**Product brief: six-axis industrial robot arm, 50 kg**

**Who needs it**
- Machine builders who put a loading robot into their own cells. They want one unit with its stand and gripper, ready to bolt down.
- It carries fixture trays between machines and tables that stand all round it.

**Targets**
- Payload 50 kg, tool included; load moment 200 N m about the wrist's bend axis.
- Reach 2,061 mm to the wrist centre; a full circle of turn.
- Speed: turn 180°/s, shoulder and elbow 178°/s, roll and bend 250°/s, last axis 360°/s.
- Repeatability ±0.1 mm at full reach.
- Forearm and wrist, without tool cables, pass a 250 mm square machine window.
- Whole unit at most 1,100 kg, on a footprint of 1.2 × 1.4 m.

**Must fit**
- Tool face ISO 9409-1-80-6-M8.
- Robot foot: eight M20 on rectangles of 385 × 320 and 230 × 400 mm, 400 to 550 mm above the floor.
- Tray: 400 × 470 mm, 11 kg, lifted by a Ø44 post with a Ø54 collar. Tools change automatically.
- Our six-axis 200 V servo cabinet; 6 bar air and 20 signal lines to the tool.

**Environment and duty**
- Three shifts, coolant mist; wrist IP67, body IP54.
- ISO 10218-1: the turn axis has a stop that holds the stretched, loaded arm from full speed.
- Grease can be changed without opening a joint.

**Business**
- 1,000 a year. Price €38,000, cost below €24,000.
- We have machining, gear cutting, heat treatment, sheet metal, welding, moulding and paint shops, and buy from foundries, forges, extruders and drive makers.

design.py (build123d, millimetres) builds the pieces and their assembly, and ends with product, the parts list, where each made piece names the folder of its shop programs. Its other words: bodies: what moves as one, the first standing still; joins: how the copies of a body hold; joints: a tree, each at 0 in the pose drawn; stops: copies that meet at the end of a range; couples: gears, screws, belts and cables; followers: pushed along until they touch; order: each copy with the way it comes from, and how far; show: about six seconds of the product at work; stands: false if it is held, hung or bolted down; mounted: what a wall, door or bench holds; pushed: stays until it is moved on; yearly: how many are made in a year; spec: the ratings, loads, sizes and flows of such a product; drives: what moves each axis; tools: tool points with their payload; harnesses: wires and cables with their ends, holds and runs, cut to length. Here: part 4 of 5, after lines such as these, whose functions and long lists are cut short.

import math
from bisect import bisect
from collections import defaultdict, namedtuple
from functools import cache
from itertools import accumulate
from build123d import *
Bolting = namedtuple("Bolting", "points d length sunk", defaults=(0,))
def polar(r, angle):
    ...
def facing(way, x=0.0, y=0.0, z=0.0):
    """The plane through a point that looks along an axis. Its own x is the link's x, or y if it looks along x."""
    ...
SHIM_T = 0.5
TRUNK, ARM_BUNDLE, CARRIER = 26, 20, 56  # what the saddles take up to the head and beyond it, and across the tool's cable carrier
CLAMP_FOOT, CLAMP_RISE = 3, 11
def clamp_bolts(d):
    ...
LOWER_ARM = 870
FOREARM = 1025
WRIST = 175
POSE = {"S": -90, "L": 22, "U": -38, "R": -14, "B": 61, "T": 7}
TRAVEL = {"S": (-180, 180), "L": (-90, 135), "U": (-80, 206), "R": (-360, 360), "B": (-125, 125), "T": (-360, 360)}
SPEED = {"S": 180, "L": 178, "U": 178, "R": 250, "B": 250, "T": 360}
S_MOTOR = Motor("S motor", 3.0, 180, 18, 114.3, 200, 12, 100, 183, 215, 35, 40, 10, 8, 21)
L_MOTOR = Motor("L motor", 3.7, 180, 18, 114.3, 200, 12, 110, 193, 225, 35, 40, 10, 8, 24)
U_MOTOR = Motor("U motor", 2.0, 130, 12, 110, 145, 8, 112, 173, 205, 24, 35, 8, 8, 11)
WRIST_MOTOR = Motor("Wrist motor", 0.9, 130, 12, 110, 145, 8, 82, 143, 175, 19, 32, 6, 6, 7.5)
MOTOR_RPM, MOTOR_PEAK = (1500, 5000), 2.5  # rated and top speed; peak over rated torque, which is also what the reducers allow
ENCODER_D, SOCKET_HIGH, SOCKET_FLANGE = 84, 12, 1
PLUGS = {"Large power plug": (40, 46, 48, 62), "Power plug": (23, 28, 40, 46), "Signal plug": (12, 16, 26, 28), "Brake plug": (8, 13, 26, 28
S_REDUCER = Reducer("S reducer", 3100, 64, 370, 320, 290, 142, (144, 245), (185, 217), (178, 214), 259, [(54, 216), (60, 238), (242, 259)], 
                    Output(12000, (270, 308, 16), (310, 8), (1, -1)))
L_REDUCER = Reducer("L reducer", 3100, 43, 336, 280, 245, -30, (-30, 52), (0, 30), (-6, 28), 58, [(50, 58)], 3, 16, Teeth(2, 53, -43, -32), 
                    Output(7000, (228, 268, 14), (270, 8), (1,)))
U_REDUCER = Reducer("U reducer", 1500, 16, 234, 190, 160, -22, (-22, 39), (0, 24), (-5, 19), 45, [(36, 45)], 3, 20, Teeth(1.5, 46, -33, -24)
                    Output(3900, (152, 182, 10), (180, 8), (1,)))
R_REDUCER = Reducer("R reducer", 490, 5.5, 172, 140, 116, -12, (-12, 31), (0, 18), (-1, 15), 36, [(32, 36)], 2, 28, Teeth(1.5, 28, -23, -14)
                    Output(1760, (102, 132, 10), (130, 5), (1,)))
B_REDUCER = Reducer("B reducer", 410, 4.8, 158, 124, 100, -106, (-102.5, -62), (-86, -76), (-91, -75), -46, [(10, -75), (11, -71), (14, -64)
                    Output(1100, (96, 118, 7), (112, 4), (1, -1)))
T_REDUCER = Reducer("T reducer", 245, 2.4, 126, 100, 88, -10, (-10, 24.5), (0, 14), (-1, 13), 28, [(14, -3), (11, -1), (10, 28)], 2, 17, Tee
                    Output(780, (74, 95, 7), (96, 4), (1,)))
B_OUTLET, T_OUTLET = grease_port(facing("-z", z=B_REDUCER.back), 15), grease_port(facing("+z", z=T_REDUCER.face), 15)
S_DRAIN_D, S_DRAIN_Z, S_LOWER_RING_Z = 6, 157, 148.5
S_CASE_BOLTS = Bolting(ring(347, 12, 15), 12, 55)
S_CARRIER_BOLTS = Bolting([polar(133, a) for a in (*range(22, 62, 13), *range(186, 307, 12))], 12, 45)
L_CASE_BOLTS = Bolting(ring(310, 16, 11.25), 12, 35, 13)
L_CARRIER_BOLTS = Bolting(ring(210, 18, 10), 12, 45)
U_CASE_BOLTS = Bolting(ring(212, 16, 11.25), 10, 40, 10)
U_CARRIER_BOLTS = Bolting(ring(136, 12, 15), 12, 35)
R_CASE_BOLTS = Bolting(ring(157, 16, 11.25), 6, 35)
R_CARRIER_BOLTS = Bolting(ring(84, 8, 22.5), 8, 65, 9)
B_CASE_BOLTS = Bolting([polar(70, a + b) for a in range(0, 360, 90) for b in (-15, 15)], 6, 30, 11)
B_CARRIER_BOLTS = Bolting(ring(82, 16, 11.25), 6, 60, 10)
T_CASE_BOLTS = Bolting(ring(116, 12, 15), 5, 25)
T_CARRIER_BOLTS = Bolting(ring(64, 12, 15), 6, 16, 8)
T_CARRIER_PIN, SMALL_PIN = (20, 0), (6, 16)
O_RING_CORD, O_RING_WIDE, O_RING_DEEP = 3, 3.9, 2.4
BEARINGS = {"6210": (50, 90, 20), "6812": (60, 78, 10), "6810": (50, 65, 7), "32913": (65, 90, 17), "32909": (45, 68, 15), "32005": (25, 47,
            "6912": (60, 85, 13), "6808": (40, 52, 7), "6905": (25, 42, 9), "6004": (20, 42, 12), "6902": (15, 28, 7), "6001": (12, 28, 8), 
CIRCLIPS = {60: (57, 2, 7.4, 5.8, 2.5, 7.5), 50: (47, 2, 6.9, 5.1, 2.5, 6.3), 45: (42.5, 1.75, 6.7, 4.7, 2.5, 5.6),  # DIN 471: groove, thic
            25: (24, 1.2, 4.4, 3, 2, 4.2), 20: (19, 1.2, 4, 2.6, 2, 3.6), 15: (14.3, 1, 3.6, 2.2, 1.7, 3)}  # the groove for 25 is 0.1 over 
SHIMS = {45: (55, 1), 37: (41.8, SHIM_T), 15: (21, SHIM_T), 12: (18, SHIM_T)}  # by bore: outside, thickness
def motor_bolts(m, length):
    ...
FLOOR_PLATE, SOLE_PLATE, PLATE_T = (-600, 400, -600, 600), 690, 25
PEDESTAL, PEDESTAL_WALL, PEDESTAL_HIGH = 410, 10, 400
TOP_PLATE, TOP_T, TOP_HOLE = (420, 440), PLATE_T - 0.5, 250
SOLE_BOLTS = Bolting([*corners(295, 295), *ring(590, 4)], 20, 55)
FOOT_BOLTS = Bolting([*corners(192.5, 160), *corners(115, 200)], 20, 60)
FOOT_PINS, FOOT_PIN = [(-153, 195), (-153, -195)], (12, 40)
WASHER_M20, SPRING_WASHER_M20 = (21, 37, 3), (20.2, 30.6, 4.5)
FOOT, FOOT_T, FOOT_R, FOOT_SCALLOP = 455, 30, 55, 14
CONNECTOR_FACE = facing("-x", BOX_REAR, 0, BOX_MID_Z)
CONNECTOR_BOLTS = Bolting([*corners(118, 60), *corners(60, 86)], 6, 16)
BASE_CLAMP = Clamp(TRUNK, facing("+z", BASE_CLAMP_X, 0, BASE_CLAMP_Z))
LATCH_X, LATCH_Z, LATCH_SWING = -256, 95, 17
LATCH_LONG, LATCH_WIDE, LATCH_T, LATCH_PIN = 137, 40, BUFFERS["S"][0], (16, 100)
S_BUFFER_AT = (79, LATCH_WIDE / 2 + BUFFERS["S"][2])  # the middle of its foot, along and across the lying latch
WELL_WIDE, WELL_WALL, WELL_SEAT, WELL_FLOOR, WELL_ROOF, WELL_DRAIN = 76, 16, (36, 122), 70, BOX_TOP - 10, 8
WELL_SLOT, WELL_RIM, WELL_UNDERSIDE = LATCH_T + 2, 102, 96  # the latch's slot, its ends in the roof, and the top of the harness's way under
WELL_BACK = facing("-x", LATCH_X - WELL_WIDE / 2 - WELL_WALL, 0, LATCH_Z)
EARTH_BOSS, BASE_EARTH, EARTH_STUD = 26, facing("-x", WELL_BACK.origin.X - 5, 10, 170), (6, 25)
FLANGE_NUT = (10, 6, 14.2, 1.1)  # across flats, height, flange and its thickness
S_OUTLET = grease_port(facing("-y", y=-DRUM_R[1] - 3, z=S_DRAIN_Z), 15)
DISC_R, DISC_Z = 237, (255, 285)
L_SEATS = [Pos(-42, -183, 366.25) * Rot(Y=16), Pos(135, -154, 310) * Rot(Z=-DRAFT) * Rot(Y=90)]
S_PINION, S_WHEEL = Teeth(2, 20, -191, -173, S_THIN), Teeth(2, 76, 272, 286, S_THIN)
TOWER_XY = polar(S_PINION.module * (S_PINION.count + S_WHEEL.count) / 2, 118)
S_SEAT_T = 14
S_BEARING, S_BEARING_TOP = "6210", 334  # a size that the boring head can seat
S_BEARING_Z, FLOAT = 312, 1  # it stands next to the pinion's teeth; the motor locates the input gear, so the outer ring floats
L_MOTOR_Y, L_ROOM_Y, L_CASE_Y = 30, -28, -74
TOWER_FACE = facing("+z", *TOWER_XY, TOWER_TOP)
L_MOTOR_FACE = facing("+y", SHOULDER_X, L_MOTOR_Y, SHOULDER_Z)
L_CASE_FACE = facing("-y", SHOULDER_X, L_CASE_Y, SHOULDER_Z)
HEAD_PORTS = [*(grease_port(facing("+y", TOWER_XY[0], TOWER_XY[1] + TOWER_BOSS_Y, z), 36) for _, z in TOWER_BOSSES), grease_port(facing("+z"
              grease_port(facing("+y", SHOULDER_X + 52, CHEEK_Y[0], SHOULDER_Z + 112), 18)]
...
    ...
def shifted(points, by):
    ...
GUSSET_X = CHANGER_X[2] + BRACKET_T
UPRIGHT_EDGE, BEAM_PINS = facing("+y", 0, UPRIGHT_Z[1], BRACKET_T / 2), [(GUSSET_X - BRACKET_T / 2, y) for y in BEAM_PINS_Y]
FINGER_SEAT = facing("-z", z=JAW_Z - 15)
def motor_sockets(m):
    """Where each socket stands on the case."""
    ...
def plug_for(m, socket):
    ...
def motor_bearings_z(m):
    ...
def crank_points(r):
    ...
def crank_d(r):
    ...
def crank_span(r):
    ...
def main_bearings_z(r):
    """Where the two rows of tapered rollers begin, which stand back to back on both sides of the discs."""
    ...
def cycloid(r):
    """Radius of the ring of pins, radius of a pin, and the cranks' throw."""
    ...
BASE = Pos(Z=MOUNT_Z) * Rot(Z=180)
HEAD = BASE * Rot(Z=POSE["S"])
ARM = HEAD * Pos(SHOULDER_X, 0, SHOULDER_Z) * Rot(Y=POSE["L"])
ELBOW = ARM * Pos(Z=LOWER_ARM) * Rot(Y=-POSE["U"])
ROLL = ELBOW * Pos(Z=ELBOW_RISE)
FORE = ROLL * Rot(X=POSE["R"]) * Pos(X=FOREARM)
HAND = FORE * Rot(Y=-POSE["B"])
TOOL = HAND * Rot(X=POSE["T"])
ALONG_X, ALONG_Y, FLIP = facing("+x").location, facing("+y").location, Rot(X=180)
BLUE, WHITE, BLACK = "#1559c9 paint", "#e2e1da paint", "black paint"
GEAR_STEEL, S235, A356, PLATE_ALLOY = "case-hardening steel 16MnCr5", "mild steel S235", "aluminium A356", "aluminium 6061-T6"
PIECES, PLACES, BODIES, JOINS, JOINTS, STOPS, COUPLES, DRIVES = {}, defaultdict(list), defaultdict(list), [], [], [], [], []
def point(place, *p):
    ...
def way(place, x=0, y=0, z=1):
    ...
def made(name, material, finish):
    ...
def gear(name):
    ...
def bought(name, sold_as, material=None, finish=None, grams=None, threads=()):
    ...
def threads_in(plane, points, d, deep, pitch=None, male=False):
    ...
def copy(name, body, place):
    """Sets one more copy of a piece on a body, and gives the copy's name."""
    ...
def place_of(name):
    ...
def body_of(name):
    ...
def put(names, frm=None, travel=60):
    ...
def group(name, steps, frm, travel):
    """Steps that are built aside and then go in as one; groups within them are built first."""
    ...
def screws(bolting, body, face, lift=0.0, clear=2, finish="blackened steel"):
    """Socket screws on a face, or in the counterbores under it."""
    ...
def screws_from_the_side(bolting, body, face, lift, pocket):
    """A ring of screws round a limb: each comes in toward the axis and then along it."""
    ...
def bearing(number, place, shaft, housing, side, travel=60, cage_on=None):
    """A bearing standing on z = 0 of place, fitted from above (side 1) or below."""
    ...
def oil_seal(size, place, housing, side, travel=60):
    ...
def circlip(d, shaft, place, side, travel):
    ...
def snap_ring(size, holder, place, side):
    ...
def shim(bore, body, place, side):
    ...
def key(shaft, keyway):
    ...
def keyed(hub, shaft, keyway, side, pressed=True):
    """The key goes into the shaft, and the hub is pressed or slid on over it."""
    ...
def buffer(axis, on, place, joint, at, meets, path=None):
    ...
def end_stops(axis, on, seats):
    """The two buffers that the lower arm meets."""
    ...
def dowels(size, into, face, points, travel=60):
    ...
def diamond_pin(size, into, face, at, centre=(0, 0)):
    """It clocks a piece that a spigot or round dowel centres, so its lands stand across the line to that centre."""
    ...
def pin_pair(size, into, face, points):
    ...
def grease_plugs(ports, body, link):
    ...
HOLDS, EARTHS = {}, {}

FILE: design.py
def earth_stud(name, face, deep):
    """A stud with two serrated nuts: one bites into the face, and the other clamps the wire's lug on it."""
    (d, long), high = EARTH_STUD, FLANGE_NUT[1]
    stud = copy(bought("Earth stud", f"ROD M{d}x{long}", finish="zinc steel"), "base", face * Pos(Z=long - deep))
    nut = bought("Flange nut", f"serrated flange nut DIN 6923 M{d}", "steel", "zinc steel", 3, threads_in(Plane.XY.offset(high), [(0, 0)], d, high))
    nuts = [copy(nut, "base", face * Pos(Z=z)) for z in (0, high + 1)]
    EARTHS[name] = {"on": stud, "by": f"ring M{d}", "at": point(face, 0, 0, high), "out": way(face, 0, 1, 0), "row": way(face)}
    return [step for piece in (stud, *nuts) for step in put(piece, way(face), long)]


def cable_clamp(hold, clamp, body, link):
    """A hinged clamp for the cable carrier, or a saddle that the harness is tied to."""
    place, hinged = link * clamp.plane.location, clamp.d == CARRIER
    piece, sold_as = ("Cable clamp", "hinged, lined cable clamp {} with toggle latch, on a foot") if hinged else ("Cable saddle", "cable tie mount, saddle for bundles to {}, with two screw holes")
    name = copy(bought(f"{piece} {clamp.d}", sold_as.format(clamp.d), "steel", "zinc steel", 2 * clamp.d if hinged else 40), body, place)
    HOLDS[hold] = {"by" if hinged else "tie": name, "at": point(place, 0, 0, CLAMP_RISE + clamp.d / 2), "along": way(place, 1, 0, 0)}
    return put(name, way(place), 30) + screws(clamp_bolts(clamp.d), body, place, CLAMP_FOOT)


def hinge(name, on, moves, place):
    JOINTS.append({"name": name, "type": "hinge", "on": on, "moves": moves, "at": point(place), "axis": way(place)})
    if name in TRAVEL:
        JOINTS[-1]["range"] = [end - POSE[name] for end in TRAVEL[name]]


def sense(a, b):
    """1 if two meshing gears, each turning about the z of its place, turn the same way; else -1."""
    line = b.position - a.position
    return math.copysign(1, Vector(way(a)).cross(line).dot(Vector(way(b)).cross(-line)))


def meshed(a, count_a, b, count_b):
    """The turn about its axis that brings a gap of gear b to a tooth of gear a."""
    to_b, to_a = (a.inverse() * b).position, (b.inverse() * a).position
    phase = math.atan2(to_b.Y, to_b.X) * count_a / math.tau
    return (math.degrees(math.atan2(to_a.Y, to_a.X)) - (0.5 + sense(a, b) * phase) * 360 / count_b) % (360 / count_b)


def joint_of(name):
    return next(j for j in JOINTS if name in (j["name"], j["moves"]))


def mesh(follower, driver, ratio, joints=None):
    """Two gears in mesh; ratio is the size of the follower's turn for one of the driver's."""
    follows, drives = map(joint_of, joints or (body_of(follower), body_of(driver)))
    axes = [Vector(j["axis"]).dot(Vector(way(place_of(name)))) for j, name in ((follows, follower), (drives, driver))]
    sign = sense(place_of(follower), place_of(driver)) * math.copysign(1, axes[0] * axes[1])
    COUPLES.append({"follows": follows["name"], "drive": drives["name"], "ratio": sign * ratio, "between": [follower, driver]})


def steel_grams(bore, d, long):
    return round((d * d - bore * bore) * long / 170, 1)


def reducer(r, bolts, case_on, case_place, carrier_on, carrier_place, sun_gear):
    """The copies of a reducer, its cranks geared to the joint and to the gear that drives them. Gives them and the ratio."""
    axis = r.name[0]
    carrier_moves = joint_of(axis)["moves"] == carrier_on
    ratio = r.gear.count / r.sun * r.pins + (joint_of(body_of(sun_gear))["on"] == case_on)
    sold_as = f"cycloidal reducer {r.flange}, {r.nm} N m, {ratio:.1f} to 1, with nbr output lip seal and roller main bearings for a tilting moment of {r.output.tilt} N m, twice that in a stop"

    def part(name, grams, finish="ground steel", threads=()):
        return bought(f"{r.name} {name}", sold_as, "steel", finish, round(grams), threads)

    threads = [] if r is B_REDUCER else threads_in(facing("+z", z=r.face), bolts.points, bolts.d, 2 * bolts.d)
    if outlet := {"B": B_OUTLET, "T": T_OUTLET}.get(axis):
        threads += threads_in(outlet.plane, outlet.points, outlet.d, outlet.thread, outlet.pitch)
    case = copy(part("case", 270 * r.kg, BLACK if axis in "LU" else BLUE), case_on, case_place)
    carrier = copy(part("carrier", 430 * r.kg, BLUE if axis == "B" else "blackened steel", threads), carrier_on, carrier_place)
    names = [case, carrier, *(copy(part("bearing", 0.8 * steel_grams(*r.output.bearing)), case_on, case_place * Pos(Z=z)) for z in main_bearings_z(r))]
    seal = bought(f"{r.name} seal", sold_as, "rubber NBR", "black rubber", round(math.prod(r.output.seal) / 30))
    names += [copy(seal, case_on, case_place * Pos(Z=r.case[side > 0] - side * r.output.seal[1]) * Rot(X=90 - 90 * side)) for side in r.output.sides]
    x, y, _ = way(carrier_place.inverse() * case_place, 1, 0, 0)
    phase, (z0, z1) = r.pins * math.degrees(math.atan2(y, x)), crank_span(r)
    cranks = []
    for k, p in enumerate(crank_points(r), 1):
        body, place = f"{axis} crank {k}", carrier_place * Pos(*p)
        hinge(body, carrier_on, body, place * Pos(Z=r.discs[0]))
        cranks.append(copy(part("crank", steel_grams(0, crank_d(r), z1 - z0)), body, place * Rot(Z=phase)))
        wheel = part("gear", steel_grams(crank_d(r), r.gear.module * r.gear.count, r.gear.z1 - r.gear.z0))
        names.append(copy(wheel, body, place * Rot(Z=meshed(place_of(sun_gear), r.sun, place, r.gear.count))))
        mesh(*((sun_gear, names[-1], ratio / r.pins) if k == 1 else (names[-1], sun_gear, r.pins / ratio)))
    turn_way = round(Vector(joint_of(axis)["axis"]).dot(Vector(way(carrier_place)))) * (-1 if carrier_moves else 1)
    for side, name in ((1, "front disc"), (-1, "rear disc")):  # the discs circle with the throws and do not turn
        body, place = f"{axis} {name}", carrier_place * Pos(*polar(side * cycloid(r)[2], phase))
        names.append(copy(part(name, 75 * r.kg), body, place))
        hinge(body, body_of(cranks[0]), body, place * Pos(*crank_points(r)[0], sum(r.discs) / 2))
        JOINTS[-1]["range"] = sorted(-turn_way * r.pins * end for end in joint_of(axis)["range"])
        COUPLES.append({"follows": body, "drive": body_of(cranks[0]), "ratio": -1, "between": [names[-1], cranks[0]], "unit": True})
    COUPLES.append({"follows": body_of(cranks[0]), "drive": axis, "ratio": turn_way * r.pins, "between": [names[-1], carrier if carrier_moves else case], "unit": True})
    return names + cranks, ratio


def o_ring(r, body, place):
    name = bought(f"O-ring {r.pilot}", f"ORING {r.pilot}x{O_RING_CORD}")
    return put(copy(name, body, place * Pos(Z=r.rim[0] - O_RING_DEEP / 2)), way(place), 40)


MOTORS = {}


def motor(m, axis, body, place, gear_name, pinion, turned_by=0.0, shares=()):
    """A motor's copies and its gear. Gives the step that sets the motor down, the gear, and the steps that fit the gear."""
    sold_as = f"AC servo motor {m.kw} kW 200 V, up to {MOTOR_RPM[1]} rpm, {m.square} square, with shaft seal, 24 V brake and absolute encoder"

    def part(name, share, finish, threads=()):
        return bought(f"{m.name} {name}", sold_as, "steel", finish, round(1000 * m.kg * share), threads)

    sockets = [t for s, plane in motor_sockets(m).items() for t in threads_in(plane.offset(2), [(0, 0)], PLUGS[plug_for(m, s)][0], 2 - SOCKET_HIGH, 1, True)]
    spin, rotor_place = f"{axis} rotor", place * Rot(Z=turned_by)
    case = copy(part("case", 0.24, BLACK, threads_in(facing("-z"), seat_bolts(m, 8).points, SEAT_SCREW[0], 10) + sockets), body, place)
    rotor = copy(part("rotor", 0.24, "steel", threads_in(facing("-z", z=-m.reach), [(0, 0)], m.tap, 20)), spin, rotor_place)
    inside = [copy(part("stator", 0.34, "copper"), body, place), copy(part("brake", 0.13, "zinc steel"), body, place), copy(part("encoder", 0.01, "green plastic"), body, place),
              *(copy(bought(f"{m.name} bearing", sold_as, "steel", "ground steel", steel_grams(m.shaft, 2 * m.shaft, 10)), on, place * Pos(Z=z))
                for z, on in zip(motor_bearings_z(m), [*shares, body, body]))]
    for on, moves in zip([body, *shares], [*shares, spin]):
        hinge(moves, on, moves, place)
    MOTORS[axis] = (m, case, inside[0], rotor)
    wheel = copy(gear(gear_name), spin, rotor_place)
    seat_z = pinion.shape.inside[-3][1] if len(pinion.shape.inside) > 2 else pinion.shape.z0
    draw_bolt = Bolting([(0, 0)], m.tap, 5 * round((2 * m.tap - m.reach - seat_z) / 5), seat_z - pinion.shape.z0)
    return put([case, rotor, *inside]), wheel, put(wheel, way(place, z=-1)) + screws(draw_bolt, spin, rotor_place * Pos(Z=pinion.shape.z0) * FLIP)


def drive(axis, ratio, efficiency):
    m, _, stator, rotor = MOTORS[axis]
    rated = 9550 * m.kw / MOTOR_RPM[0] * ratio * efficiency
    DRIVES.append({"joint": axis, "by": [stator, rotor], "rated": round(rated, -1), "peak": round(MOTOR_PEAK * rated, -1), "speed": SPEED[axis], "brake": True})


UP, DOWN = [0, 0, 1], [0, 0, -1]
hinge("S", "base", "head", HEAD * Pos(Z=S_REDUCER.discs[0]))
hinge("L", "head", "lower arm", ARM * ALONG_Y * Pos(Z=L_CASE_Y))
hinge("U", "lower arm", "elbow", ELBOW * U_CASE_FACE.location)
hinge("R", "elbow", "forearm", ROLL * R_CASE_FACE.location)
hinge("B", "forearm", "wrist", FORE * facing("-y").location)
hinge("T", "wrist", "flange", HAND * T_CASE_FACE.location)


# ================================================================ assembly, from the floor outward
def pedestal_and_base():
    floor = copy(made("Floor plate", S235, WHITE), "base", Location())
    sole = copy(made("Sole plate", S235, WHITE), "base", Pos(Z=PLATE_T))
    upright = facing("-y", 0, PEDESTAL_WALL - PEDESTAL / 2, 2 * PLATE_T).location
    walls = [copy(made("Pedestal wall", S235, WHITE), "base", Rot(Z=a) * upright) for a in range(0, 360, 90)]
    top = copy(made("Top plate", S235, WHITE), "base", BASE * Pos(Z=-TOP_T))
    JOINS.extend([wall, other, "weld"] for k, wall in enumerate(walls) for other in (sole, top, walls[k - 1]))  # MAG fillet welds
    washer = bought("Washer M20", "ISO7089 M20", finish="zinc steel")

    spring_washer = bought("Spring washer M20", "spring lock washer M20, DIN 7980, square section, 20.2 x 30.6 x 4.5", "spring steel", "zinc steel", 14)

    def bolt_down(bolting, face, finish):
        under = [step for name, z in ((washer, 0), (spring_washer, WASHER_M20[2])) for step in put([copy(name, "base", face * Pos(*p, z)) for p in bolting.points], UP, 20)]
        return under + screws(bolting, "base", face, WASHER_M20[2] + SPRING_WASHER_M20[2], finish=finish)

    return [*put(floor), *group("pedestal", [*put(sole), *(s for wall in walls for s in put(wall, UP, 420)), *put(top, UP)], UP, 60), *bolt_down(SOLE_BOLTS, Pos(Z=2 * PLATE_T), "zinc steel"),
            *pin_pair(FOOT_PIN, top, BASE * Pos(Z=2 - TOP_T), FOOT_PINS), *put(copy(made("Base", "cast iron", BLUE), "base", BASE), UP), *bolt_down(FOOT_BOLTS, BASE * Pos(Z=FOOT_T), "blackened steel"),
            *cable_clamp("base", BASE_CLAMP, "base", BASE), *earth_stud("base earth", BASE * BASE_EARTH.location * Rot(Z=90), 10)]


def turn_stop():
    pivot = BASE * facing("+x", LATCH_X, 0, LATCH_Z).location
    hinge("S latch", "base", "S latch", pivot)
    JOINTS[-1]["range"] = [0, 2 * LATCH_SWING]
    latch = copy(made("Stop latch", "alloy steel 42CrMo4", BLUE), "S latch", pivot * Rot(Z=-LATCH_SWING) * Pos(Z=-LATCH_T / 2))
    seat = Pos(0, *on_latch(*S_BUFFER_AT)) * Rot(X=90 - LATCH_SWING)
    under_rim, buffers = on_latch(WELL_SEAT[1], S_BUFFER_AT[1])[0] - WELL_RIM, []
    for turn_by, at in zip((0, 180), JOINTS[-1]["range"]):
        side = BASE * Pos(X=LATCH_X) * Rot(Z=turn_by)
        buffers += buffer("S", "Base-1", side * seat, "S latch", at, latch, [[under_rim * v for v in way(side, 0, -1, 0)], [0, 0, 120]])
    return [*buffers, *put(latch, way(place_of(latch), 0, 1, 0), 160), *dowels(LATCH_PIN, "Base-1", BASE * WELL_BACK.offset(-LATCH_PIN[1] - 2).location, [(0, 0)], 180)]


def motor_seat(name, m, thick, body, place, seal, seal_z):
    seat = copy(made(name, "cast iron", BLUE), body, place)
    return group(name, put(seat) + oil_seal(seal, place * Pos(Z=seal_z - seal[2]), seat, -1), way(place, z=-1), 60) + screws(seat_bolts(m, thick), body, place * Pos(Z=-thick) * FLIP)


def turn_axis():
    place = HEAD * TOWER_FACE.offset(S_SEAT_T).location
    set_motor, pinion, fit_gear = motor(S_MOTOR, "S", "head", place, "S input gear", S_INPUT_GEAR)
    wheel = copy(gear("Centre gear"), "S centre gear", HEAD * Rot(Z=meshed(place, S_PINION.count, HEAD, S_WHEEL.count)))
    hinge("S centre gear", "head", "S centre gear", HEAD * Pos(Z=S_SUN.z1))
    unit, ratio = reducer(S_REDUCER, S_CARRIER_BOLTS, "base", BASE, "head", HEAD, wheel)
    mesh(pinion, wheel, S_WHEEL.count / S_PINION.count)
    drive("S", ratio * S_WHEEL.count / S_PINION.count, 0.78)
    tube = copy(made("Cable tube", "steel C45", "blackened steel"), "head", HEAD)
    head = copy(made("Turning head", "ductile iron", BLUE), "head", HEAD)
    JOINS.append([tube, head, "press"])
    seat = HEAD * Pos(*TOWER_XY, S_BEARING_Z)
    motor_steps = [*set_motor, *motor_seat("S motor seat", S_MOTOR, S_SEAT_T, "head", place, (50, 72, 12.5), S_MOTOR_SEAT.shape.inside[0][1]), *fit_gear,
                   *bearing(S_BEARING, seat, pinion, head, -1, 70), *circlip(50, pinion, seat * Pos(Z=-CIRCLIPS[50][1]), -1, 50)]
    tube_ring = copy(bought(f"O-ring {TUBE_RING[0]}", "ORING {}x{}".format(*TUBE_RING)), "head", HEAD * Pos(Z=TUBE_RING_Z))
    wheel_steps = [*put(wheel), *bearing("6812", HEAD * Pos(Z=S_SUN.z0), tube, wheel, -1), *bearing("6812", HEAD * Pos(Z=S_WHEEL.z1 - 10), tube, wheel, 1),
                   *put(tube, DOWN, 90), *circlip(60, tube, HEAD * Pos(Z=S_WHEEL.z1), 1, 20), *put(tube_ring, DOWN, 20)]
    lower_ring = copy(bought(f"O-ring {S_REDUCER.pilot - 5}", f"ORING {S_REDUCER.pilot - 5}x{O_RING_CORD}"), "base", BASE * Pos(Z=S_LOWER_RING_Z))
    return [*o_ring(S_REDUCER, "base", BASE), *group("S reducer", put(unit) + put(lower_ring, DOWN, 20), UP, 120), *screws(S_CASE_BOLTS, "base", BASE, S_REDUCER.rim[1]),
            *grease_plugs([S_OUTLET], "base", BASE), *put(copy(made("Cable liner", "acetal (POM)", "black plastic"), "head", HEAD), UP, 130), *group("centre gear", wheel_steps, UP, 60),
            *put(head, UP, 100), *screws(S_CARRIER_BOLTS, "head", HEAD, DISC_Z[1], 450), *grease_plugs(HEAD_PORTS, "head", HEAD),
            *group("S motor", motor_steps, UP, 220), *screws(motor_bolts(S_MOTOR, 55), "head", place, S_MOTOR.flange)]


def shoulder_axis():
    place, case, out = HEAD * L_MOTOR_FACE.location * Rot(Z=-90), HEAD * L_CASE_FACE.location, ARM * facing("-y", y=L_CASE_Y).location
    set_motor, pinion, fit_gear = motor(L_MOTOR, "L", "head", place, "L input gear", L_INPUT_GEAR)
    unit, ratio = reducer(L_REDUCER, L_CARRIER_BOLTS, "head", case, "lower arm", out, pinion)
    drive("L", ratio, 0.8)
    return [*end_stops("L", "Turning head-1", L_SEATS), *o_ring(L_REDUCER, "head", case), *put(unit, way(case), 100), *screws(L_CASE_BOLTS, "head", case, L_REDUCER.rim[1]),
            *put(copy(made("Lower arm", "ductile iron", BLUE), "lower arm", ARM), way(case)), *screws(L_CARRIER_BOLTS, "lower arm", out, L_CASE_Y - L_HUB.floor), *grease_plugs(ARM_PORTS, "lower arm", ARM),
            *group("L motor", set_motor + fit_gear, way(place), 200), *screws(motor_bolts(L_MOTOR, 35), "head", place, L_MOTOR.flange)]


def elbow_axis():
    place, case, out = ELBOW * U_MOTOR_FACE.offset(U_SEAT_T).location, ELBOW * U_CASE_FACE.location, ARM * facing("-y", 0, U_CASE_Y, LOWER_ARM).location
    set_motor, pinion, fit_gear = motor(U_MOTOR, "U", "elbow", place, "U input gear", U_INPUT_GEAR)
    unit, ratio = reducer(U_REDUCER, U_CARRIER_BOLTS, "elbow", case, "lower arm", out, pinion)
    drive("U", ratio, 0.8)
    casing = [*put(copy(made("Elbow casing", A356, BLUE), "elbow", ELBOW)), *grease_plugs(ELBOW_PORTS, "elbow", ELBOW),
              *o_ring(U_REDUCER, "elbow", case), *put(unit, way(case), 100), *screws(U_CASE_BOLTS, "elbow", case, U_REDUCER.rim[1])]
    casing += end_stops("U", "Elbow casing-1", U_SEATS)
    seat = motor_seat("U motor seat", U_MOTOR, U_SEAT_T, "elbow", place, (42, 60, 12.5), U_MOTOR_SEAT.shape.inside[0][1])
    return [*group("elbow", casing, way(place), 100), *screws(U_CARRIER_BOLTS, "lower arm", out, U_CASE_Y - U_HUB.floor),
            *group("U motor", set_motor + seat + fit_gear, way(place), 200), *screws(motor_bolts(U_MOTOR, 55), "elbow", place, U_MOTOR.flange)]

def forearm_and_wrist():
    """The forearm with its two long shafts, and the wrist built onto it."""
    along, across, nose, slant = FORE * ALONG_X, FORE * ALONG_Y, HAND * ALONG_X, HAND * IDLER.location
    forward, left, right = way(along), way(across), way(across, z=-1)
    for body, on, place in (("B shaft", "forearm", along), ("T shaft by B", "forearm", along), ("T shaft", "T shaft by B", along), ("B bevel wheel", "forearm", across),
                            ("cross shaft", "wrist", across), ("idler shaft", "wrist", slant), ("T input shaft", "wrist", nose)):
        hinge(body, on, body, place)
    forearm = copy(made("Forearm", A356, BLUE), "forearm", FORE)
    wrist = copy(made("Wrist body", A356, BLUE), "wrist", HAND)

    def steel(name, body, place):
        return copy(made(name, "steel C45", "blackened steel"), body, place)

    def shaft(name, body, place, material="alloy steel 42CrMo4"):
        return copy(made(name, material, "ground steel"), body, place)

    def mate(other, other_count, place, count):
        return place * Rot(Z=meshed(place_of(other), other_count, place, count))

    tube, bar = (shaft(name, body, along, "hardened shaft steel") for name, body in (("B tube", "B shaft"), ("T shaft", "T shaft")))
    pinion = copy(gear("B bevel pinion"), "B shaft", along * Pos(Z=-apex(B_SMALL)))
    mitre = copy(gear("Mitre gear"), "T shaft", along * Pos(Z=-apex(MITRE)))
    backward, (rear_clip, front_clip) = way(along, z=-1), (along * Pos(Z=x) * Rot(Z=-90) for x in T_SHAFT_CLIPS_X)
    bar_steps = [*put(bar), *circlip(15, bar, front_clip, 1, 20), *keyed(mitre, bar, T_SHAFT.keys[1], 1)]
    # The bore's snap ring rides on the pinion's neck, and is closed through the bend gear's seat as the pack goes home
    pack = [*put(pinion), *snap_ring("SB 52", forearm, along * Pos(Z=PINION_BEARINGS_X[1]) * Rot(Z=180), -1),
            *(s for z in (7, 0) for s in bearing("6808", along * Pos(Z=PINION_BEARINGS_X[0] + z), pinion, forearm, -1)),
            *snap_ring("SW 40", pinion, along * Pos(Z=PINION_BEARINGS_X[0]) * FLIP, 1),
            *(s for z in (0, 7) for s in bearing("6902", along * Pos(Z=T_BEARINGS_X[0] + z), bar, pinion, 1, cage_on="T shaft by B")),
            *group("T shaft", bar_steps, forward, 920), *circlip(15, bar, rear_clip, -1, 880), *oil_seal((15, 24, 7), place_of(pinion) * Pos(Z=PINION_BLANK.inside[1][1]) * FLIP, pinion, 1, 880)]
    race = copy(bought("Seal race", "hardened inner ring IR 25 x 30 x 17", "bearing steel", "ground steel", 27), "B shaft", along * Pos(Z=SEAL_RACE_X - FOREARM))
    steady = copy(bought("Steady bush", "oil-filled sintered bronze bush {} x {} x {}".format(*STEADY), "bronze", "bronze", 8), "B shaft", along * Pos(Z=B_TUBE_X + STEADY_DEEP - STEADY[2]))
    JOINS.extend([[race, tube, "press"], [steady, tube, "press"]])
    tube_steps = [*put(tube), *put(steady, backward, 190), *circlip(25, tube, place_of(race) * Pos(Z=SEAL_RACE[2]), -1, 240), *put(race, backward, 240), *key(tube, B_TUBE.keys[1])]
    long_shafts = [*oil_seal(PINION_SEAL, along * Pos(Z=PINION_SEAL_X + PINION_SEAL[2]) * FLIP, forearm, -1, 130), *group("pinion pack", pack, forward, 980), *group("B tube", tube_steps, backward, 870)]

    wheel = copy(gear("B bevel wheel"), "B bevel wheel", mate(pinion, B_SMALL.count, across * Pos(Z=-apex(B_LARGE)), B_LARGE.count))
    b_housing, b_seat = steel("B bearing housing", "forearm", across), across * Pos(Z=B_BEARING_HOUSING.shape.inside[0][1] + SHIM_T)
    b_unit, b_ratio = reducer(B_REDUCER, B_CARRIER_BOLTS, "wrist", HAND * ALONG_Y, "forearm", across, wheel)
    mesh(pinion, wheel, B_LARGE.count / B_SMALL.count)
    b_input = [*put(b_housing), *shim(37, "forearm", b_seat * Pos(Z=-SHIM_T), 1), *bearing("6905", b_seat, wheel, b_housing, 1), *put(wheel, left), *circlip(25, wheel, b_seat * Pos(Z=-CIRCLIPS[25][1]), -1, 40),
               *bearing("687", across * Pos(Z=B_REDUCER.bore[1][1]), wheel, b_unit[1], -1)]

    to_mitre = Pos(Z=apex(MITRE)) * FLIP
    mitre_2 = copy("Mitre gear", "cross shaft", mate(mitre, MITRE.count, across * to_mitre, MITRE.count))
    cross = shaft("Cross shaft", "cross shaft", place_of(mitre_2) * to_mitre.inverse())
    steep = copy(gear("Steep bevel gear"), "cross shaft", place_of(cross) * Pos(Z=IDLER_APEX_Y - apex(STEEP)))
    trunnion = steel("Trunnion", "forearm", across)
    # Both gears are pressed on at the bench, with the shaft's other end on the anvil, so no press force passes through balls
    cross_steps = [*put(trunnion), *(s for y, side in zip(CROSS_BEARINGS_Y, (-1, 1)) for s in bearing("6902", across * Pos(Z=y), cross, trunnion, side)),
                   *put(cross, left), *shim(12, "cross shaft", across * Pos(Z=CROSS_SHAFT.shape.outside[1][1]), 1), *keyed(steep, cross, CROSS_SHAFT.keys[1], 1),
                   *shim(15, "cross shaft", across * Pos(Z=CROSS_BEARINGS_Y[0] - SHIM_T), -1), *keyed(mitre_2, cross, CROSS_SHAFT.keys[0], -1)]
    support = [*oil_seal(SUPPORT_SEAL, across * Pos(Z=PAN_Y[0] + SUPPORT_SEAL[2]) * FLIP, wrist, -1), *bearing("6912", across * Pos(Z=SUPPORT_Y), trunnion, wrist, 1),
               *snap_ring("SB 85", wrist, HAND * ALONG_Y * Pos(Z=TRUNNION_TOP), 1)]

    to_steep = Pos(Z=apex(STEEP)) * FLIP
    steep_2 = copy("Steep bevel gear", "idler shaft", mate(steep, STEEP.count, slant * to_steep, STEEP.count))
    idler = shaft("Idler shaft", "idler shaft", place_of(steep_2) * to_steep.inverse())
    shallow = copy(gear("Shallow bevel gear"), "idler shaft", place_of(idler) * Pos(Z=IDLER_LENGTH - apex(SHALLOW)))
    idler_housing = copy(made("Idler housing", "cast steel", "blackened steel"), "wrist", slant)
    idler_steps = [*put(idler_housing), *bearing("6001", slant * Pos(Z=IDLER_Z[0]), idler, idler_housing, -1), *bearing("6001", slant * Pos(Z=IDLER_Z[1] - BEARINGS["6001"][2]), idler, idler_housing, 1),
                   *put(idler, way(slant)), *shim(12, "idler shaft", slant * Pos(Z=IDLER_Z[0] - SHIM_T), -1), *keyed(steep_2, idler, IDLER_SHAFT.keys[0], -1),
                   *shim(12, "idler shaft", slant * Pos(Z=IDLER_SHAFT.shape.outside[1][1]), 1), *keyed(shallow, idler, IDLER_SHAFT.keys[1], 1)]

    to_shallow = Pos(Z=TWIST_APEX_X - apex(SHALLOW))
    shallow_2 = copy("Shallow bevel gear", "T input shaft", mate(shallow, SHALLOW.count, nose * to_shallow, SHALLOW.count))
    t_shaft = copy(gear("T input shaft"), "T input shaft", place_of(shallow_2) * to_shallow.inverse())
    t_housing, t_seat, t_case = steel("T bearing housing", "wrist", nose), nose * Pos(Z=T_BEARING_HOUSING.shape.inside[0][1]), HAND * T_CASE_FACE.location
    t_unit, t_ratio = reducer(T_REDUCER, T_CARRIER_BOLTS, "wrist", t_case, "flange", TOOL * T_CASE_FACE.location, t_shaft)
    for follower, driver in ((shallow, shallow_2), (steep, steep_2), (mitre, mitre_2)):
        mesh(follower, driver, 1)
    mesh(mitre, mitre_2, 1, ("T shaft by B", "B"))
    t_input = [*put(t_housing), *bearing("6004", t_seat, t_shaft, t_housing, 1), *put(t_shaft, way(nose, z=-1)), *circlip(20, t_shaft, t_seat * Pos(Z=12), 1, 40),
               *shim(12, "T input shaft", nose * Pos(Z=T_INPUT_SHAFT.shape.outside[0][1] - SHIM_T), -1), *keyed(shallow_2, t_shaft, T_INPUT_SHAFT.keys[0], -1), *bearing("687", t_case * Pos(Z=T_REDUCER.bore[0][1] - 5), t_shaft, t_unit[1], 1)]

    cap = copy(bought("End cap", "rubber-covered sealing cap 60 x 7", "rubber NBR", "black rubber", 25), "forearm", along * Pos(Z=END_CAP[2]))
    JOINS.append([cap, forearm, "press"])
    outer = facing("-y", y=B_REDUCER.back).location
    steps = [*put(forearm), *grease_plugs(FOREARM_PORTS, "forearm", FORE), *long_shafts, *put(cap, forward, 30), *put(wrist, way(nose), 200), *group("bend input", b_input, right, 80),
             *put(b_unit, right), *screws(B_CARRIER_BOLTS, "forearm", FORE * outer), *put(copy(made("B cover", PLATE_ALLOY, BLUE), "wrist", HAND * ALONG_Y), right),
             *screws(B_CASE_BOLTS, "wrist", HAND * outer), *group("cross shaft", cross_steps, left, 60), *screws(TRUNNION_BOLTS, "forearm", across, TRUNNION_TOP),
             *support, *group("twist input", t_input, way(nose), 70),
             *o_ring(T_REDUCER, "wrist", t_case), *put(t_unit, way(nose)), *screws(T_CASE_BOLTS, "wrist", t_case, T_REDUCER.rim[1]),
             *grease_plugs([B_OUTLET], "forearm", across), *grease_plugs([T_OUTLET], "flange", place_of(t_unit[1])), *diamond_pin(SMALL_PIN, t_unit[1], place_of(t_unit[1]) * Pos(Z=T_REDUCER.face - 10), T_CARRIER_PIN),
             *pin_pair(IDLER_PIN, wrist, HAND * ALONG_Y * Pos(Z=PAN_LEDGE - IDLER_PIN[1] / 2), IDLER_PINS), *group("idler", idler_steps, left, 60), *screws(IDLER_BOLTS, "wrist", HAND * ALONG_Y, PAN_LEDGE + IDLER_WING_T),
             *put(copy(made("Gear cover", A356, BLUE), "wrist", HAND), left), *screws(COVER_BOLTS, "wrist", HAND * ALONG_Y, COVER_Y[1]), *grease_plugs(WRIST_PORTS, "wrist", HAND),
             *put(copy(made("Tool flange", "steel C45", "zinc steel"), "flange", TOOL * ALONG_X), way(nose)), *screws(T_CARRIER_BOLTS, "flange", TOOL * ALONG_X, WRIST)]
    return steps, b_ratio * B_LARGE.count / B_SMALL.count, t_ratio


def wrist_axes():
    """Roll housing, forearm and wrist go onto the elbow casing as one; then the three motors."""
    fixed, turning = ROLL * ALONG_X, FORE * Pos(X=-FOREARM) * ALONG_X
    forward, backward, case = way(fixed), way(fixed, z=-1), ROLL * R_CASE_FACE.location
    housing = copy(made("Roll housing", A356, BLUE), "elbow", ROLL)
    hinge("R sun", "elbow", "R sun", fixed * Pos(Z=R_BEARINGS_X[1]))
    sun_gear = copy(gear("R sun gear"), "R sun", fixed)
    unit, r_ratio = reducer(R_REDUCER, R_CARRIER_BOLTS, "elbow", case, "forearm", turning * Pos(Z=R_CASE_X), sun_gear)
    forearm, b_ratio, t_ratio = forearm_and_wrist()
    wheels = {axis: copy(gear(f"{axis} drive wheel"), body, place) for axis, body, place in (("R", "R sun", fixed), ("B", "B shaft", turning), ("T", "T shaft", turning))}
    flange = copy(made("Roll flange", "steel C45", BLUE), "forearm", turning)
    behind_wheel = fixed * Pos(Z=R_WHEEL.z0 - SHIMS[45][1])
    seats, (d, pitch, long) = ROLL_FLANGE.shape.inside, TUBE_THREAD
    PIECES["B tube"]["threads"] = threads_in(B_TUBE.cuts[0].plane, [(0, 0)], d, B_TUBE.cuts[0].thread, pitch)
    tube_screw = made("Tube screw", "alloy steel 42CrMo4", "blackened steel")
    PIECES[tube_screw]["threads"] = threads_in(facing("+z", z=TUBE_SCREW.shape.outside[-1][1]), [(0, 0)], d, long, pitch, True)
    rear_cone, front_cone = (bearing("32005", turning * Pos(Z=x), "B tube-1", flange, side) for x, side in zip(TUBE_BEARINGS_X, (-1, 1)))
    flange_steps = [*put(flange), *rear_cone, *put(copy(made("B cone spacer", "steel C45", "ground steel"), "B shaft", turning), forward), *front_cone,
                    *oil_seal((SEAL_RACE[1], 52, 7), turning * Pos(Z=seats[3][1]), flange, 1), *grease_plugs(R_OUTLETS, "forearm", turning)]
    upper = [*put(housing), *grease_plugs([R_INLET], "elbow", ROLL), *bearing("32913", fixed * Pos(Z=R_BEARINGS_X[0]), wheels["R"], housing, -1), *bearing("32909", fixed * Pos(Z=R_BEARINGS_X[1]), sun_gear, housing, 1),
             *put(sun_gear, forward, 110), *put(copy(made("R cone spacer", "steel C45", "ground steel"), "R sun", fixed), backward, 60), *keyed(wheels["R"], sun_gear, R_SUN_GEAR.keys[0], -1),
             *shim(45, "R sun", behind_wheel, -1), *circlip(45, sun_gear, behind_wheel * Pos(Z=-CIRCLIPS[45][1]), -1, 20),
             *o_ring(R_REDUCER, "elbow", case), *put(unit, forward), *screws(R_CASE_BOLTS, "elbow", case, R_REDUCER.rim[1]),
             *group("roll flange", flange_steps, forward, 40), *screws(R_CARRIER_BOLTS, "forearm", turning, seats[-1][1]),
             *group("forearm", forearm, forward, 260), *screws_from_the_side(FOREARM_BOLTS, "forearm", FORE * ALONG_X, FOREARM_BOLT_X, ROOT_POCKET[1]),
             *put(copy(made("Bearing spacer", "steel C45", "ground steel"), "B shaft", turning), backward, 180), *key("B tube-1", B_TUBE.keys[0]),
             *group("B wheel", put(wheels["B"]) + bearing("6810", turning * Pos(Z=B_HUB_X[0]), wheels["B"], wheels["R"], 1), backward, 50),
             *put(copy(tube_screw, "B shaft", turning), backward, 40), *keyed(wheels["T"], "T shaft-1", T_SHAFT.keys[0], -1, pressed=False),
             *screws(T_WHEEL_BOLT, "T shaft", turning * Pos(Z=T_DRIVE_WHEEL.shape.z0) * FLIP), *bearing("6003", fixed * Pos(Z=T_BEARING_X), wheels["T"], "Elbow casing-1", -1)]
    steps = pin_pair(LID_PIN, "Elbow casing-1", fixed * Pos(Z=GEARBOX_X[1] - LID_PIN[1] / 2), LID_PINS) + group("upper arm", upper, forward, 120) + screws(LID_BOLTS, "elbow", fixed, LID_BOLT_X)
    for axis, pinion, wheel, ratio, socket_side in (("R", R_MOTOR_GEAR, R_WHEEL, r_ratio, 180), ("B", B_MOTOR_GEAR, B_WHEEL, b_ratio, 180), ("T", T_MOTOR_GEAR, T_WHEEL, t_ratio, 90)):
        place, count = ROLL * facing("-x", GEARBOX_X[0], *WRIST_MOTORS[axis]).location * Rot(Z=socket_side), pinion.teeth[0].count
        shares = {"R": {}, "B": {"B rotor by R": "R"}, "T": {"T rotor by R": "R", "T rotor by B": "T shaft by B"}}[axis]
        set_motor, name, fit_gear = motor(WRIST_MOTOR, axis, "elbow", place, f"{axis} motor gear", pinion, meshed(place_of(wheels[axis]), wheel.count, place, count), shares)
        for joints in (None, *shares.items()):
            mesh(name, wheels[axis], wheel.count / count, joints)
        drive(axis, ratio * wheel.count / count, 0.75)
        steps += group(f"{axis} motor", set_motor + fit_gear, way(place), 200) + screws(motor_bolts(WRIST_MOTOR, 25), "elbow", place, WRIST_MOTOR.flange)
    DRIVES[-2]["with"], DRIVES[-1]["with"] = "R", "B"  # the T motor turns with R as well as with B
    return steps


def user_ports(body, face, thick, socket_at, air_at, kind):
    socket = bought("User socket", "round panel socket, 23 pins, M20 shank", "brass", "nickel", 60, threads_in(Plane.XY, [(0, 0)], 20, SOCKET_BACK, 1.5, True))
    union = bought(f"Air {kind}", f"bulkhead push-in {kind} for 8 mm hose, M16", "brass", "brass", 35, threads_in(Plane.XY, [(0, 0)], 16, 16, 1.5, True))
    nuts = [copy(bought(f"Lock nut M{d}", f"panel nut M{d} x 1.5", "brass", "nickel", 6, threads_in(Plane.XY, [(0, 0)], d, LOCK_NUT_T, 1.5)), body, face * Pos(*at, -thick)) for d, at in ((20, socket_at), (16, air_at))]
    return put([copy(socket, body, face * Pos(*socket_at)), copy(union, body, face * Pos(*air_at))], way(face), 25) + put(nuts, way(face, z=-1), 15)


PLUG_TURNS = {"S": (130, 180, 150), "L": (160, 180, 170), "U": (180, 180), "R": (-90, -90), "B": (-90, -90), "T": (-90, -90)}  # power, encoder, brake
PLUG_ENDS = {}


def motor_plugs():
    steps = []
    for axis, (m, case, _, _) in MOTORS.items():
        for (socket, plane), turn_by in zip(motor_sockets(m).items(), PLUG_TURNS[axis]):
            thread, d, high, tail = PLUGS[plug_for(m, socket)]
            pins = 3 if socket == "brake" else 6
            name = bought(plug_for(m, socket), f"angled round plug M{thread}, {pins} pins", "zinc", "black plastic", max(5 * d - 60, 12), threads_in(facing("-z", z=2), [(0, 0)], thread, SOCKET_HIGH - 2, 1))
            place = place_of(case) * plane.location * Rot(Z=turn_by)
            plug = copy(name, body_of(case), place)
            PLUG_ENDS[f"{axis} {socket}"] = {"on": case, "drawn": plug, "by": f"M{thread} {pins}", "at": point(place, tail, 0, high), "out": way(place, 1, 0, 0), "keyed": f"marker sleeve {axis} {socket}"}
            steps = put(plug, way(place), 20) + steps
    return steps


PANEL = BASE * CONNECTOR_FACE.location


def connector_plate():
    outside, inward = PANEL * Pos(Z=CONNECTOR_T), way(PANEL, z=-1)
    steps = put(copy(made("Connector plate", S235, BLUE), "base", PANEL))
    for size in SOCKETS:
        socket, place = bought(size.name, f"heavy-duty bulkhead socket, {size.sold_as}", "aluminium", "grey paint", round(2.8 * size.cutout[1], -1)), outside * Pos(*size.at)
        steps += put(copy(socket, "base", place), way(PANEL)) + screws(size.bolts, "base", place, 5)
    board, pack = PANEL * Pos(*BOARD_AT) * FLIP, PANEL * Pos(*BATTERY_AT) * FLIP
    post = bought("Standoff", "hexagon standoff M3 x 8, male and female", "brass", "brass", 2, threads_in(Plane.XY, [(0, 0)], 3, 4, male=True) + threads_in(Plane.XY.offset(STANDOFF), [(0, 0)], 3, 6))
    steps += [*user_ports("base", outside, CONNECTOR_T, USER_SOCKET_AT, AIR_INLET_AT, "union"), *put([copy(post, "base", board * Pos(*p)) for p in BOARD_BOLTS.points], inward, 10),
              *put(copy(made("Battery board", "FR4", "green plastic"), "base", board * Pos(Z=STANDOFF)), inward), *screws(BOARD_BOLTS, "base", board, STANDOFF + BOARD_T),
              *put(copy(bought("Battery pack", "lithium battery pack 3.6 V 5 Ah, not rechargeable, with leads", "ABS", "black plastic", 55), "base", pack), inward), *screws(BATTERY_BOLTS, "base", pack, 2),
              *earth_stud("plate earth", PANEL * Pos(*EARTH_AT) * FLIP, CONNECTOR_T)]
    return group("connector plate", steps, way(PANEL), 60) + screws(CONNECTOR_BOLTS, "base", outside)


GUARD_PLACE, SIDE_PLACE, SHELF_PLACE = ARM * ARM_BOSS_FACE.location, ELBOW * SIDE_FACE.location, ELBOW * TOP_FACE.location


def brackets():
    steps = [*put(copy(made("Cable tray", S235, BLACK), "head", HEAD), UP), *put(copy(made("Cable post", S235, BLACK), "head", HEAD), UP),
             *screws(BRACKET_BOLTS, "head", HEAD, DISC_Z[1] + CABLE_TRAY.t + CABLE_POST.t), *cable_clamp("post", POST_CLAMP, "head", HEAD), *cable_clamp("tray", TRAY_CLAMP, "head", HEAD),
             *put(copy(made("Cable guard", S235, BLACK), "lower arm", GUARD_PLACE), way(GUARD_PLACE)), *screws(GUARD_BOLTS, "lower arm", GUARD_PLACE, GUARD.t),
             *put(copy(made("Side bracket", S235, BLACK), "elbow", SIDE_PLACE), way(SIDE_PLACE)), *screws(SIDE_BOLTS, "elbow", SIDE_PLACE, SIDE_BRACKET.t),
             *user_ports("elbow", SIDE_PLACE * OUTLET_FACE.location, SIDE_BRACKET.t, USER_OUTLET_AT, AIR_OUTLET_AT, "elbow")]
    for angle in STAY_ANGLES:
        steps += put(copy(made("Cable stay", S235, BLUE), "head", HEAD * Rot(Z=angle)), UP) + screws(STAY_BOLT, "head", HEAD * Rot(Z=angle), DISC_Z[1] + CABLE_STAY.t)
    pad = FORE * Pos(Z=FOREARM_PAD_Z)
    steps += [*put(copy(made("Carrier plate", S235, BLACK), "forearm", pad), way(pad)), *screws(CARRIER_PLATE_BOLTS, "forearm", pad, CARRIER_PLATE_T), *cable_clamp("forearm", FOREARM_CLAMP, "forearm", pad)]
    for hold, clamps, body, link in (("arm", GUARD_CLAMPS, "lower arm", GUARD_PLACE), ("lid", LID_CLAMPS, "elbow", ROLL), ("side", SIDE_CLAMPS, "elbow", SIDE_PLACE)):
        steps += [s for k, clamp in enumerate(clamps, 1) for s in cable_clamp(f"{hold}{k}", clamp, body, link)]
    return steps


def valve_shelf():
    shelf = put(copy(made("Valve shelf", PLATE_ALLOY, "aluminium"), "elbow", SHELF_PLACE))
    for name, sold_as, grams, at, bolts in (("Valve box", "I/O junction box 190 x 236 x 62, 24 V", 1400, VALVE_BOX_AT, VALVE_BOX_BOLTS), ("Valve terminal", "valve terminal, seven 5/2 valves, 24 V", 1100, VALVES_AT, VALVES_BOLTS)):
        bought(name, sold_as, "ABS", "#e9e8df plastic", grams, threads_in(Plane.XY, bolts.points, 6, -17))
        shelf += put(copy(name, "elbow", SHELF_PLACE * Pos(*at, SHELF_T)), way(SHELF_PLACE))
        shelf += screws(bolts._replace(points=[(x, -y) for x, y in bolts.points]), "elbow", SHELF_PLACE * Pos(*at) * FLIP)
    ramp = SHELF_PLACE * RAMP_FOOT.location
    return [*group("valve shelf", shelf, way(SHELF_PLACE), 60), *screws(SHELF_BOLTS, "elbow", SHELF_PLACE, SHELF_T),
            *put(copy(made("Carrier ramp", S235, BLACK), "elbow", ramp), way(ramp)), *screws(RAMP_BOLTS, "elbow", ramp, RAMP.t), *cable_clamp("shelf", RAMP_CLAMP, "elbow", ramp)]

def tool():
    axis, up = TOOL * ALONG_X, way(TOOL)
    changer = "pneumatic tool changer, 160 mm, with air and signal modules"
    module = bought("Changer module", changer, "PA6", "black plastic", 120)
    master = [copy(bought("Changer master", changer, "aluminium", "aluminium", 2800), "flange", axis),
              copy(bought("Changer inlet", changer, "PA6", "black plastic", 120), "flange", axis * Pos(Z=CHANGER_X[1]) * FLIP)]
    tool_side = [copy(bought("Changer tool side", changer, "aluminium", "aluminium", 2400, threads_in(facing("+z", z=CHANGER_X[2]), UPRIGHT_BOLTS.points, 8, 18)), "flange", axis),
                 copy(module, "flange", axis * Pos(Z=CHANGER_X[1] + MODULE[2]) * FLIP), copy(bought("Changer outlet", changer, "PA6", "black plastic", 120), "flange", axis * Pos(Z=CHANGER_X[1]))]
    side = HAND * WRIST_PAD_FACE.location
    carrier_end = [*put(copy(made("Wrist plate", S235, BLACK), "wrist", side), way(side)), *screws(WRIST_PAD_BOLTS, "wrist", side, WRIST_PLATE_T), *cable_clamp("wrist", WRIST_CLAMP, "wrist", side)]
    beam, grip = TOOL * Pos(Z=UPRIGHT_Z[1]), TOOL * Pos(X=GRIPPER_X)
    gussets = [copy(made("Tool gusset", PLATE_ALLOY, "aluminium"), "flange", beam * facing("-y", GUSSET_X, y + GUSSET_T / 2).location) for y, _ in GUSSET_BOLTS.points]
    gripper = bought("Gripper", "three-jaw centric gripper 140 with double-acting air cylinder and a spring that keeps the grip", "aluminium", "#8d8468 paint", 3700, threads_in(facing("+z", z=UPRIGHT_Z[1]), GRIPPER_BOLTS.points, 8, 17))
    jaw = bought("Gripper jaw", PIECES[gripper]["bought"], "steel", "blackened steel", 400, threads_in(facing("-z", z=JAW_Z), FINGER_BOLTS.points, 6, 13))
    unit, fingers = [copy(gripper, "flange", grip)], []
    for k, angle in enumerate(JAW_ANGLES, 1):  # one piston and its wedge move all three jaws together
        body, place = f"jaw {k}", grip * Rot(Z=angle)
        unit.append(copy(jaw, body, place))
        JOINTS.append({"name": body, "type": "slide", "on": "flange", "moves": body, "at": point(place, 40, 0, 45), "axis": way(place, 1, 0, 0), "range": [0, JAW_STROKE]})
        DRIVES.append({"joint": body, "by": [unit[0], unit[-1]], "rated": 1000, "peak": 1300, "speed": 60})
        fingers += put(copy(made("Finger", "steel C45", "nickel"), body, place), way(place, 1, 0, 0), 30) + screws(FINGER_BOLTS, body, place * FINGER_SEAT.location)
    steps = [*diamond_pin(TOOL_PIN, "Tool flange-1", axis * Pos(Z=WRIST - TOOL_PIN[1] / 2), (0, 40)), *put(copy(made("Adapter", PLATE_ALLOY, "aluminium"), "flange", axis), way(axis)), *screws(TOOL_BOLTS, "flange", axis, CHANGER_X[0]),
             *diamond_pin(TOOL_PIN, "Adapter-1", axis * Pos(Z=CHANGER_X[0] - TOOL_PIN[1] / 2), CHANGER_PIN), *put(master, way(axis)), *screws(CHANGER_BOLTS, "flange", axis, CHANGER_X[1]),
             *put(tool_side, way(axis)), *pin_pair(TOOL_PIN, tool_side[0], axis * Pos(Z=CHANGER_X[2] - TOOL_PIN[1] / 2), UPRIGHT_PINS),
             *put(copy(made("Tool upright", PLATE_ALLOY, "aluminium"), "flange", axis * Pos(Z=CHANGER_X[2])), way(axis)), *screws(UPRIGHT_BOLTS, "flange", axis, GUSSET_X),
             *put(gussets, way(axis)), *screws(GUSSET_BOLTS, "flange", axis * Pos(Z=CHANGER_X[2]) * Rot(Y=180)), *pin_pair(SMALL_PIN, "Tool upright-1", beam * Pos(Z=-SMALL_PIN[1] / 2), BEAM_PINS),
             *put(copy(made("Tool beam", PLATE_ALLOY, "aluminium"), "flange", beam), up), *screws(BEAM_BOLTS, "flange", beam, BRACKET_T),
             *pin_pair(TOOL_PIN, "Tool beam-1", beam * Pos(GRIPPER_X, 0, TOOL_PIN[1] / 2) * FLIP, GRIPPER_PINS), *put(unit, way(TOOL, z=-1)), *screws(GRIPPER_BOLTS, "flange", grip, UPRIGHT_Z[1] + BRACKET_T), *fingers, *carrier_end]
    sold_as = "workpiece tray 400 x 470 with pick-up post and five toggle clamps"
    load = [copy(bought("Fixture tray", sold_as, "aluminium", "aluminium", 10500), "flange", grip)]
    for name in (bought("Toggle clamp", sold_as, "steel", "zinc steel", 110), bought("Toggle grip", sold_as, "PVC", "red plastic", 6)):
        load += [copy(name, "flange", grip * Pos(x, y, TRAY_Z) * Rot(Z=a)) for x, y, a in TRAY_CLAMPS]
    for name in ("Fixture tray", "Toggle clamp", "Toggle grip"):
        PIECES[name]["prop"] = True
    opened = {name: [JAW_STROKE * v for v in joint["axis"]] for joint in JOINTS[-len(JAW_ANGLES):] for name in BODIES[joint["moves"]]}
    return steps + [step | {"aside": opened} for step in put(load, way(TOOL, z=-1), 120)]


# The robot's harness is laid into its saddles and plugged before the connector plate is closed
BEFORE_HARNESS = [*pedestal_and_base(), *turn_stop(), *turn_axis(), *shoulder_axis(), *elbow_axis(), *wrist_axes(), *motor_plugs(), *brackets()]
ORDER = [*BEFORE_HARNESS, *connector_plate(), *valve_shelf(), *tool()]

# ================================================================ wiring
# Rails; the controller's cabinet fuses all but the battery's, and feeds them through the sockets of the connector plate:
#   200 V three-phase from six servo drives, power socket: S 23 A, L 28 A, U 15 A, R, B and T 7 A each at rated torque, 2.5 times that for seconds, to each motor's power plug, with its earth
#   24 V from six brake relays, power socket: 1 A to the brake plugs of S and L, 0.5 A to the power plugs of the others; the stop circuit in the cabinet cuts drives and relays
#   5 V and serial data from the six encoder inputs, signal socket: 0.15 A through two single wires, and the data through a screened pair, to each encoder plug
#   3.6 V from the battery pack through the battery board, which fuses it, and two wires to each encoder plug: keeps the encoders' turn counts while the cabinet is off
#   protective earth, the power socket's frame: to a stud of the base and to a stud of the connector plate
#   24 V and signals of the tool, user socket: 23 wires to the elbow, on to the valve box, and through the carrier to the tool changer
#   air at 6 bar, inlet union: to the elbow, on to the valve terminal, and through the carrier to the tool changer and the gripper
PHASES = {"S": (6, 23), "L": (10, 28), "U": (4, 15), "R": (1, 7), "B": (1, 7), "T": (1, 7)}  # mm2, amps
USER_WIRES = 23


def end(on, by, place, z=0.0, **more):
    """A harness end z along the normal of a place, facing that way."""
    return {"on": on, "by": by, "at": point(place, 0, 0, z), "out": way(place), "row": way(place, 1, 0, 0), **more}


def grid(columns, rows, pitch):
    return [(pitch * (c - (columns - 1) / 2), pitch * (r - (rows - 1) / 2)) for r in range(rows) for c in range(columns)]


def contacts(socket, points):
    """Crimped contacts, one wire to each, pushed into a panel socket's insert from behind once it is in its panel."""
    back = place_of(socket) * FLIP * Pos(Z=SOCKET_BACK)
    return end(socket, "lead", back, fitted_in_place=True, pins={str(k): point(back, *p, 0) for k, p in enumerate(points, 1)})


def led(link, *points):
    return [point(link, *p) for p in points]


def hold(link, at, along, **more):
    return {"at": point(link, *at), "along": way(link, *along), **more}


def run(cover, *via):
    return {"via": list(via), "cover": cover}


def robot_harness():
    """Through the S axis the trunk is greased, fine-stranded PTFE wires and pairs, in a loose sleeve that fills a third of the acetal liner.

    180 degrees each way on 370 mm are 490 a metre; the thickest wire, 4.6 across, bears 740.
    The stiffer air hose lies beside the sleeve and is not tied in the base, so it twists over its whole metre from the inlet to the post.
    """
    wires, cables = [["PE", "power.38", "base earth.1", "10 mm2 green-yellow flex"], ["PE", "power.37", "plate earth.1", "6 mm2 green-yellow flex"]], []
    for k, (axis, (mm2, amps)) in enumerate(PHASES.items()):
        cores = [(f"M{phase}{k + 1}", f"{colour} PTFE flex 600 V", amps) for phase, colour in (("U", "red"), ("V", "white"), ("W", "black"))] + [("PE", "green-yellow PTFE flex", 0)]
        wires += [[net, f"power.{4 * k + pin}", f"{axis} power.{pin}", f"{mm2} mm2 {colour}", load] for pin, (net, colour, load) in enumerate(cores, 1)]
        plug, pins, load = (f"{axis} brake", (1, 3), 1) if f"{axis} brake" in PLUG_ENDS else (f"{axis} power", (5, 6), 0.5)
        wires += [[f"BK{k + 1}{pole}", f"power.{2 * k + pin}", f"{plug}.{far}", f"0.5 mm2 {colour} PTFE flex", load] for pin, far, pole, colour in zip((25, 26), pins, "+-", ("brown", "blue"))]
        supplies = [(f"PG5V{k + 1}", f"signal.{4 * k + 1}", 1, "red", 0.15), (f"PG0V{k + 1}", f"signal.{4 * k + 2}", 2, "black", 0.15),
                    (f"BAT_{axis}", f"backup.{2 * k + 1}", 5, "orange", 0.001), ("GND", f"backup.{2 * k + 2}", 6, "grey", 0.001)]
        wires += [[net, source, f"{axis} encoder.{pin}", f"0.25 mm2 {colour} PTFE flex", load] for net, source, pin, colour, load in supplies]
        pair = [[f"DATA{k + 1}{pole}", str(4 * k + pin), str(pin), colour, 0.02] for pin, pole, colour in ((3, "+", "blue"), (4, "-", "white"))]
        cables.append({"kind": "2x0.14 screened twisted robot cable", "d": 3.6, "from": "signal", "to": f"{axis} encoder", "cores": pair})
    wires += [[f"user {pin}", f"user in.{pin}", f"user out.{pin}", "0.5 mm2 grey PTFE flex", 0.5] for pin in range(1, USER_WIRES + 1)]
    cables.append({"kind": "black PU air hose", "d": 8, "from": "air in", "to": "air out"})
    power_pins = [p for module, at in zip(POWER_MODULES, grid(1, len(POWER_MODULES), MODULE_PITCH)) for p in shifted(grid(*module), at)] + FRAME_EARTHS
    ends = {"power": contacts("Panel socket-1", power_pins), "signal": contacts("Signal socket-1", grid(4, 6, 6.5)), "user in": contacts("User socket-2", grid(5, 5, 3)), "user out": contacts("User socket-1", grid(5, 5, 3)),
            "air in": end("Air union-1", "fitting", place_of("Air union-1") * FLIP, 16), "air out": end("Air elbow-1", "fitting", place_of("Air elbow-1") * FLIP, 16),
            "backup": {"board": "Battery board-1", "ref": "J2", "fitted_in_place": True}, **EARTHS, **PLUG_ENDS}
    holds = {name: HOLDS[name] for name in ("base", "post", "tray", "arm1", "arm2", "lid1", "lid2", "side1")}
    holds |= {"head": hold(HEAD, (-215, -66, 478), (-1, -0.1, -0.5)), "fan": hold(ELBOW, (-112, 162.5, 335), (-1, 0, -0.5), tie="Side bracket-1"),
              "shoulder": hold(HEAD, (15, 240, 383), (1, 0.1, 0.1)),
              **{f"stay{k}": hold(place, (239, 0, STAY_TIE_Z), (0, 1, 0), tie=f"Cable stay-{k}") for k, place in enumerate(PLACES["Cable stay"], 1)}}
    tails = {"head": {"S power": 160, "S encoder": 270, "S brake": 205}, "shoulder": {"L power": 155, "L encoder": 145, "L brake": 135},
             "fan": {"U power": 325, "U encoder": 350, "R power": 135, "R encoder": 145, "B power": 185, "B encoder": 185, "T power": 320, "T encoder": 320}}
    under_well = {"power": (315, -80, 74), "signal": (360, -58, 62), "user in": (390, 62, 70), "backup": (390, 82, 60)}  # length, y and z
    runs = [*(run("ties", name, length, *led(BASE, (-305, y, z), (-205, y, z - 10)), "base") for name, (length, y, z) in under_well.items()), ["power", 150, "base earth"], ["power", 90, "plate earth"],
            ["air in", 1060, *led(BASE, (-305, 100, 82), (-190, 85, 80), (-45, 35, 85), (6, 17, 180), (6, 17, 300)), *led(HEAD, (-32, -22, 425), (-84, -42, 488)), "post"],
            run("grey sleeve", "base", 700, *led(BASE, (-40, 0, 75), (0, 0, 180), (0, 0, 330)), *led(HEAD, (-12, -38, 425), (-80, -60, 488)), "post"),
            run("grey sleeve", "post", 70, "head", 195, *led(HEAD, (-280, -80, 410)), "tray"),
            run("grey sleeve", "tray", 775, *led(HEAD, (-235, -265, 365), (-40, -325, 385), (140, -325, 540)), "arm1", 365, "arm2"),
            run("grey sleeve", "arm2", 790, *led(ARM, (-70, -335, 730)), *led(ELBOW, (120, -350, 10), (250, -230, 70)), "lid1"),
            run("grey sleeve", "lid1", 200, *led(ROLL, (262, -85, 100)), "lid2", 385, *led(ELBOW, (235, 125, 360), (140, 178, 368)), "side1"),
            run("sleeve", "side1", 135, "fan"),
            run("sleeve", "head", 245, *led(HEAD, (-290, -45, 425), (-265, 10, 385)), "stay2", 255, *led(HEAD, (-170, 170, 372)), "stay1", 78, "shoulder"),
            *(run("sleeve", breakout, length, name) for breakout, plugs in tails.items() for name, length in plugs.items()),
            run("sleeve", "fan", 455, *led(ELBOW, (-150, 200, 270), (0, 215, 245)), "user out"), ["fan", 450, *led(ELBOW, (-150, 220, 290), (0, 215, 275)), "air out"]]
    return {"name": "Robot", "after": BEFORE_HARNESS[-1]["put"][-1], "ends": ends, "holds": holds, "runs": runs, "wires": wires, "cables": cables}


def lead(name, kind, d, a, b, *via, amps=0.0):
    """One ready-made cable or hose between two units."""
    return {"name": name, "ends": {"a": a, "b": b}, "runs": [["a", *via, "b"]], "cables": [{"kind": kind, "d": d, "from": "a", "to": "b", "amps": amps}]}


def port(on, plane, by="fitting", z=FITTING_LONG):
    return end(on, by, place_of(on) * plane.location, z)
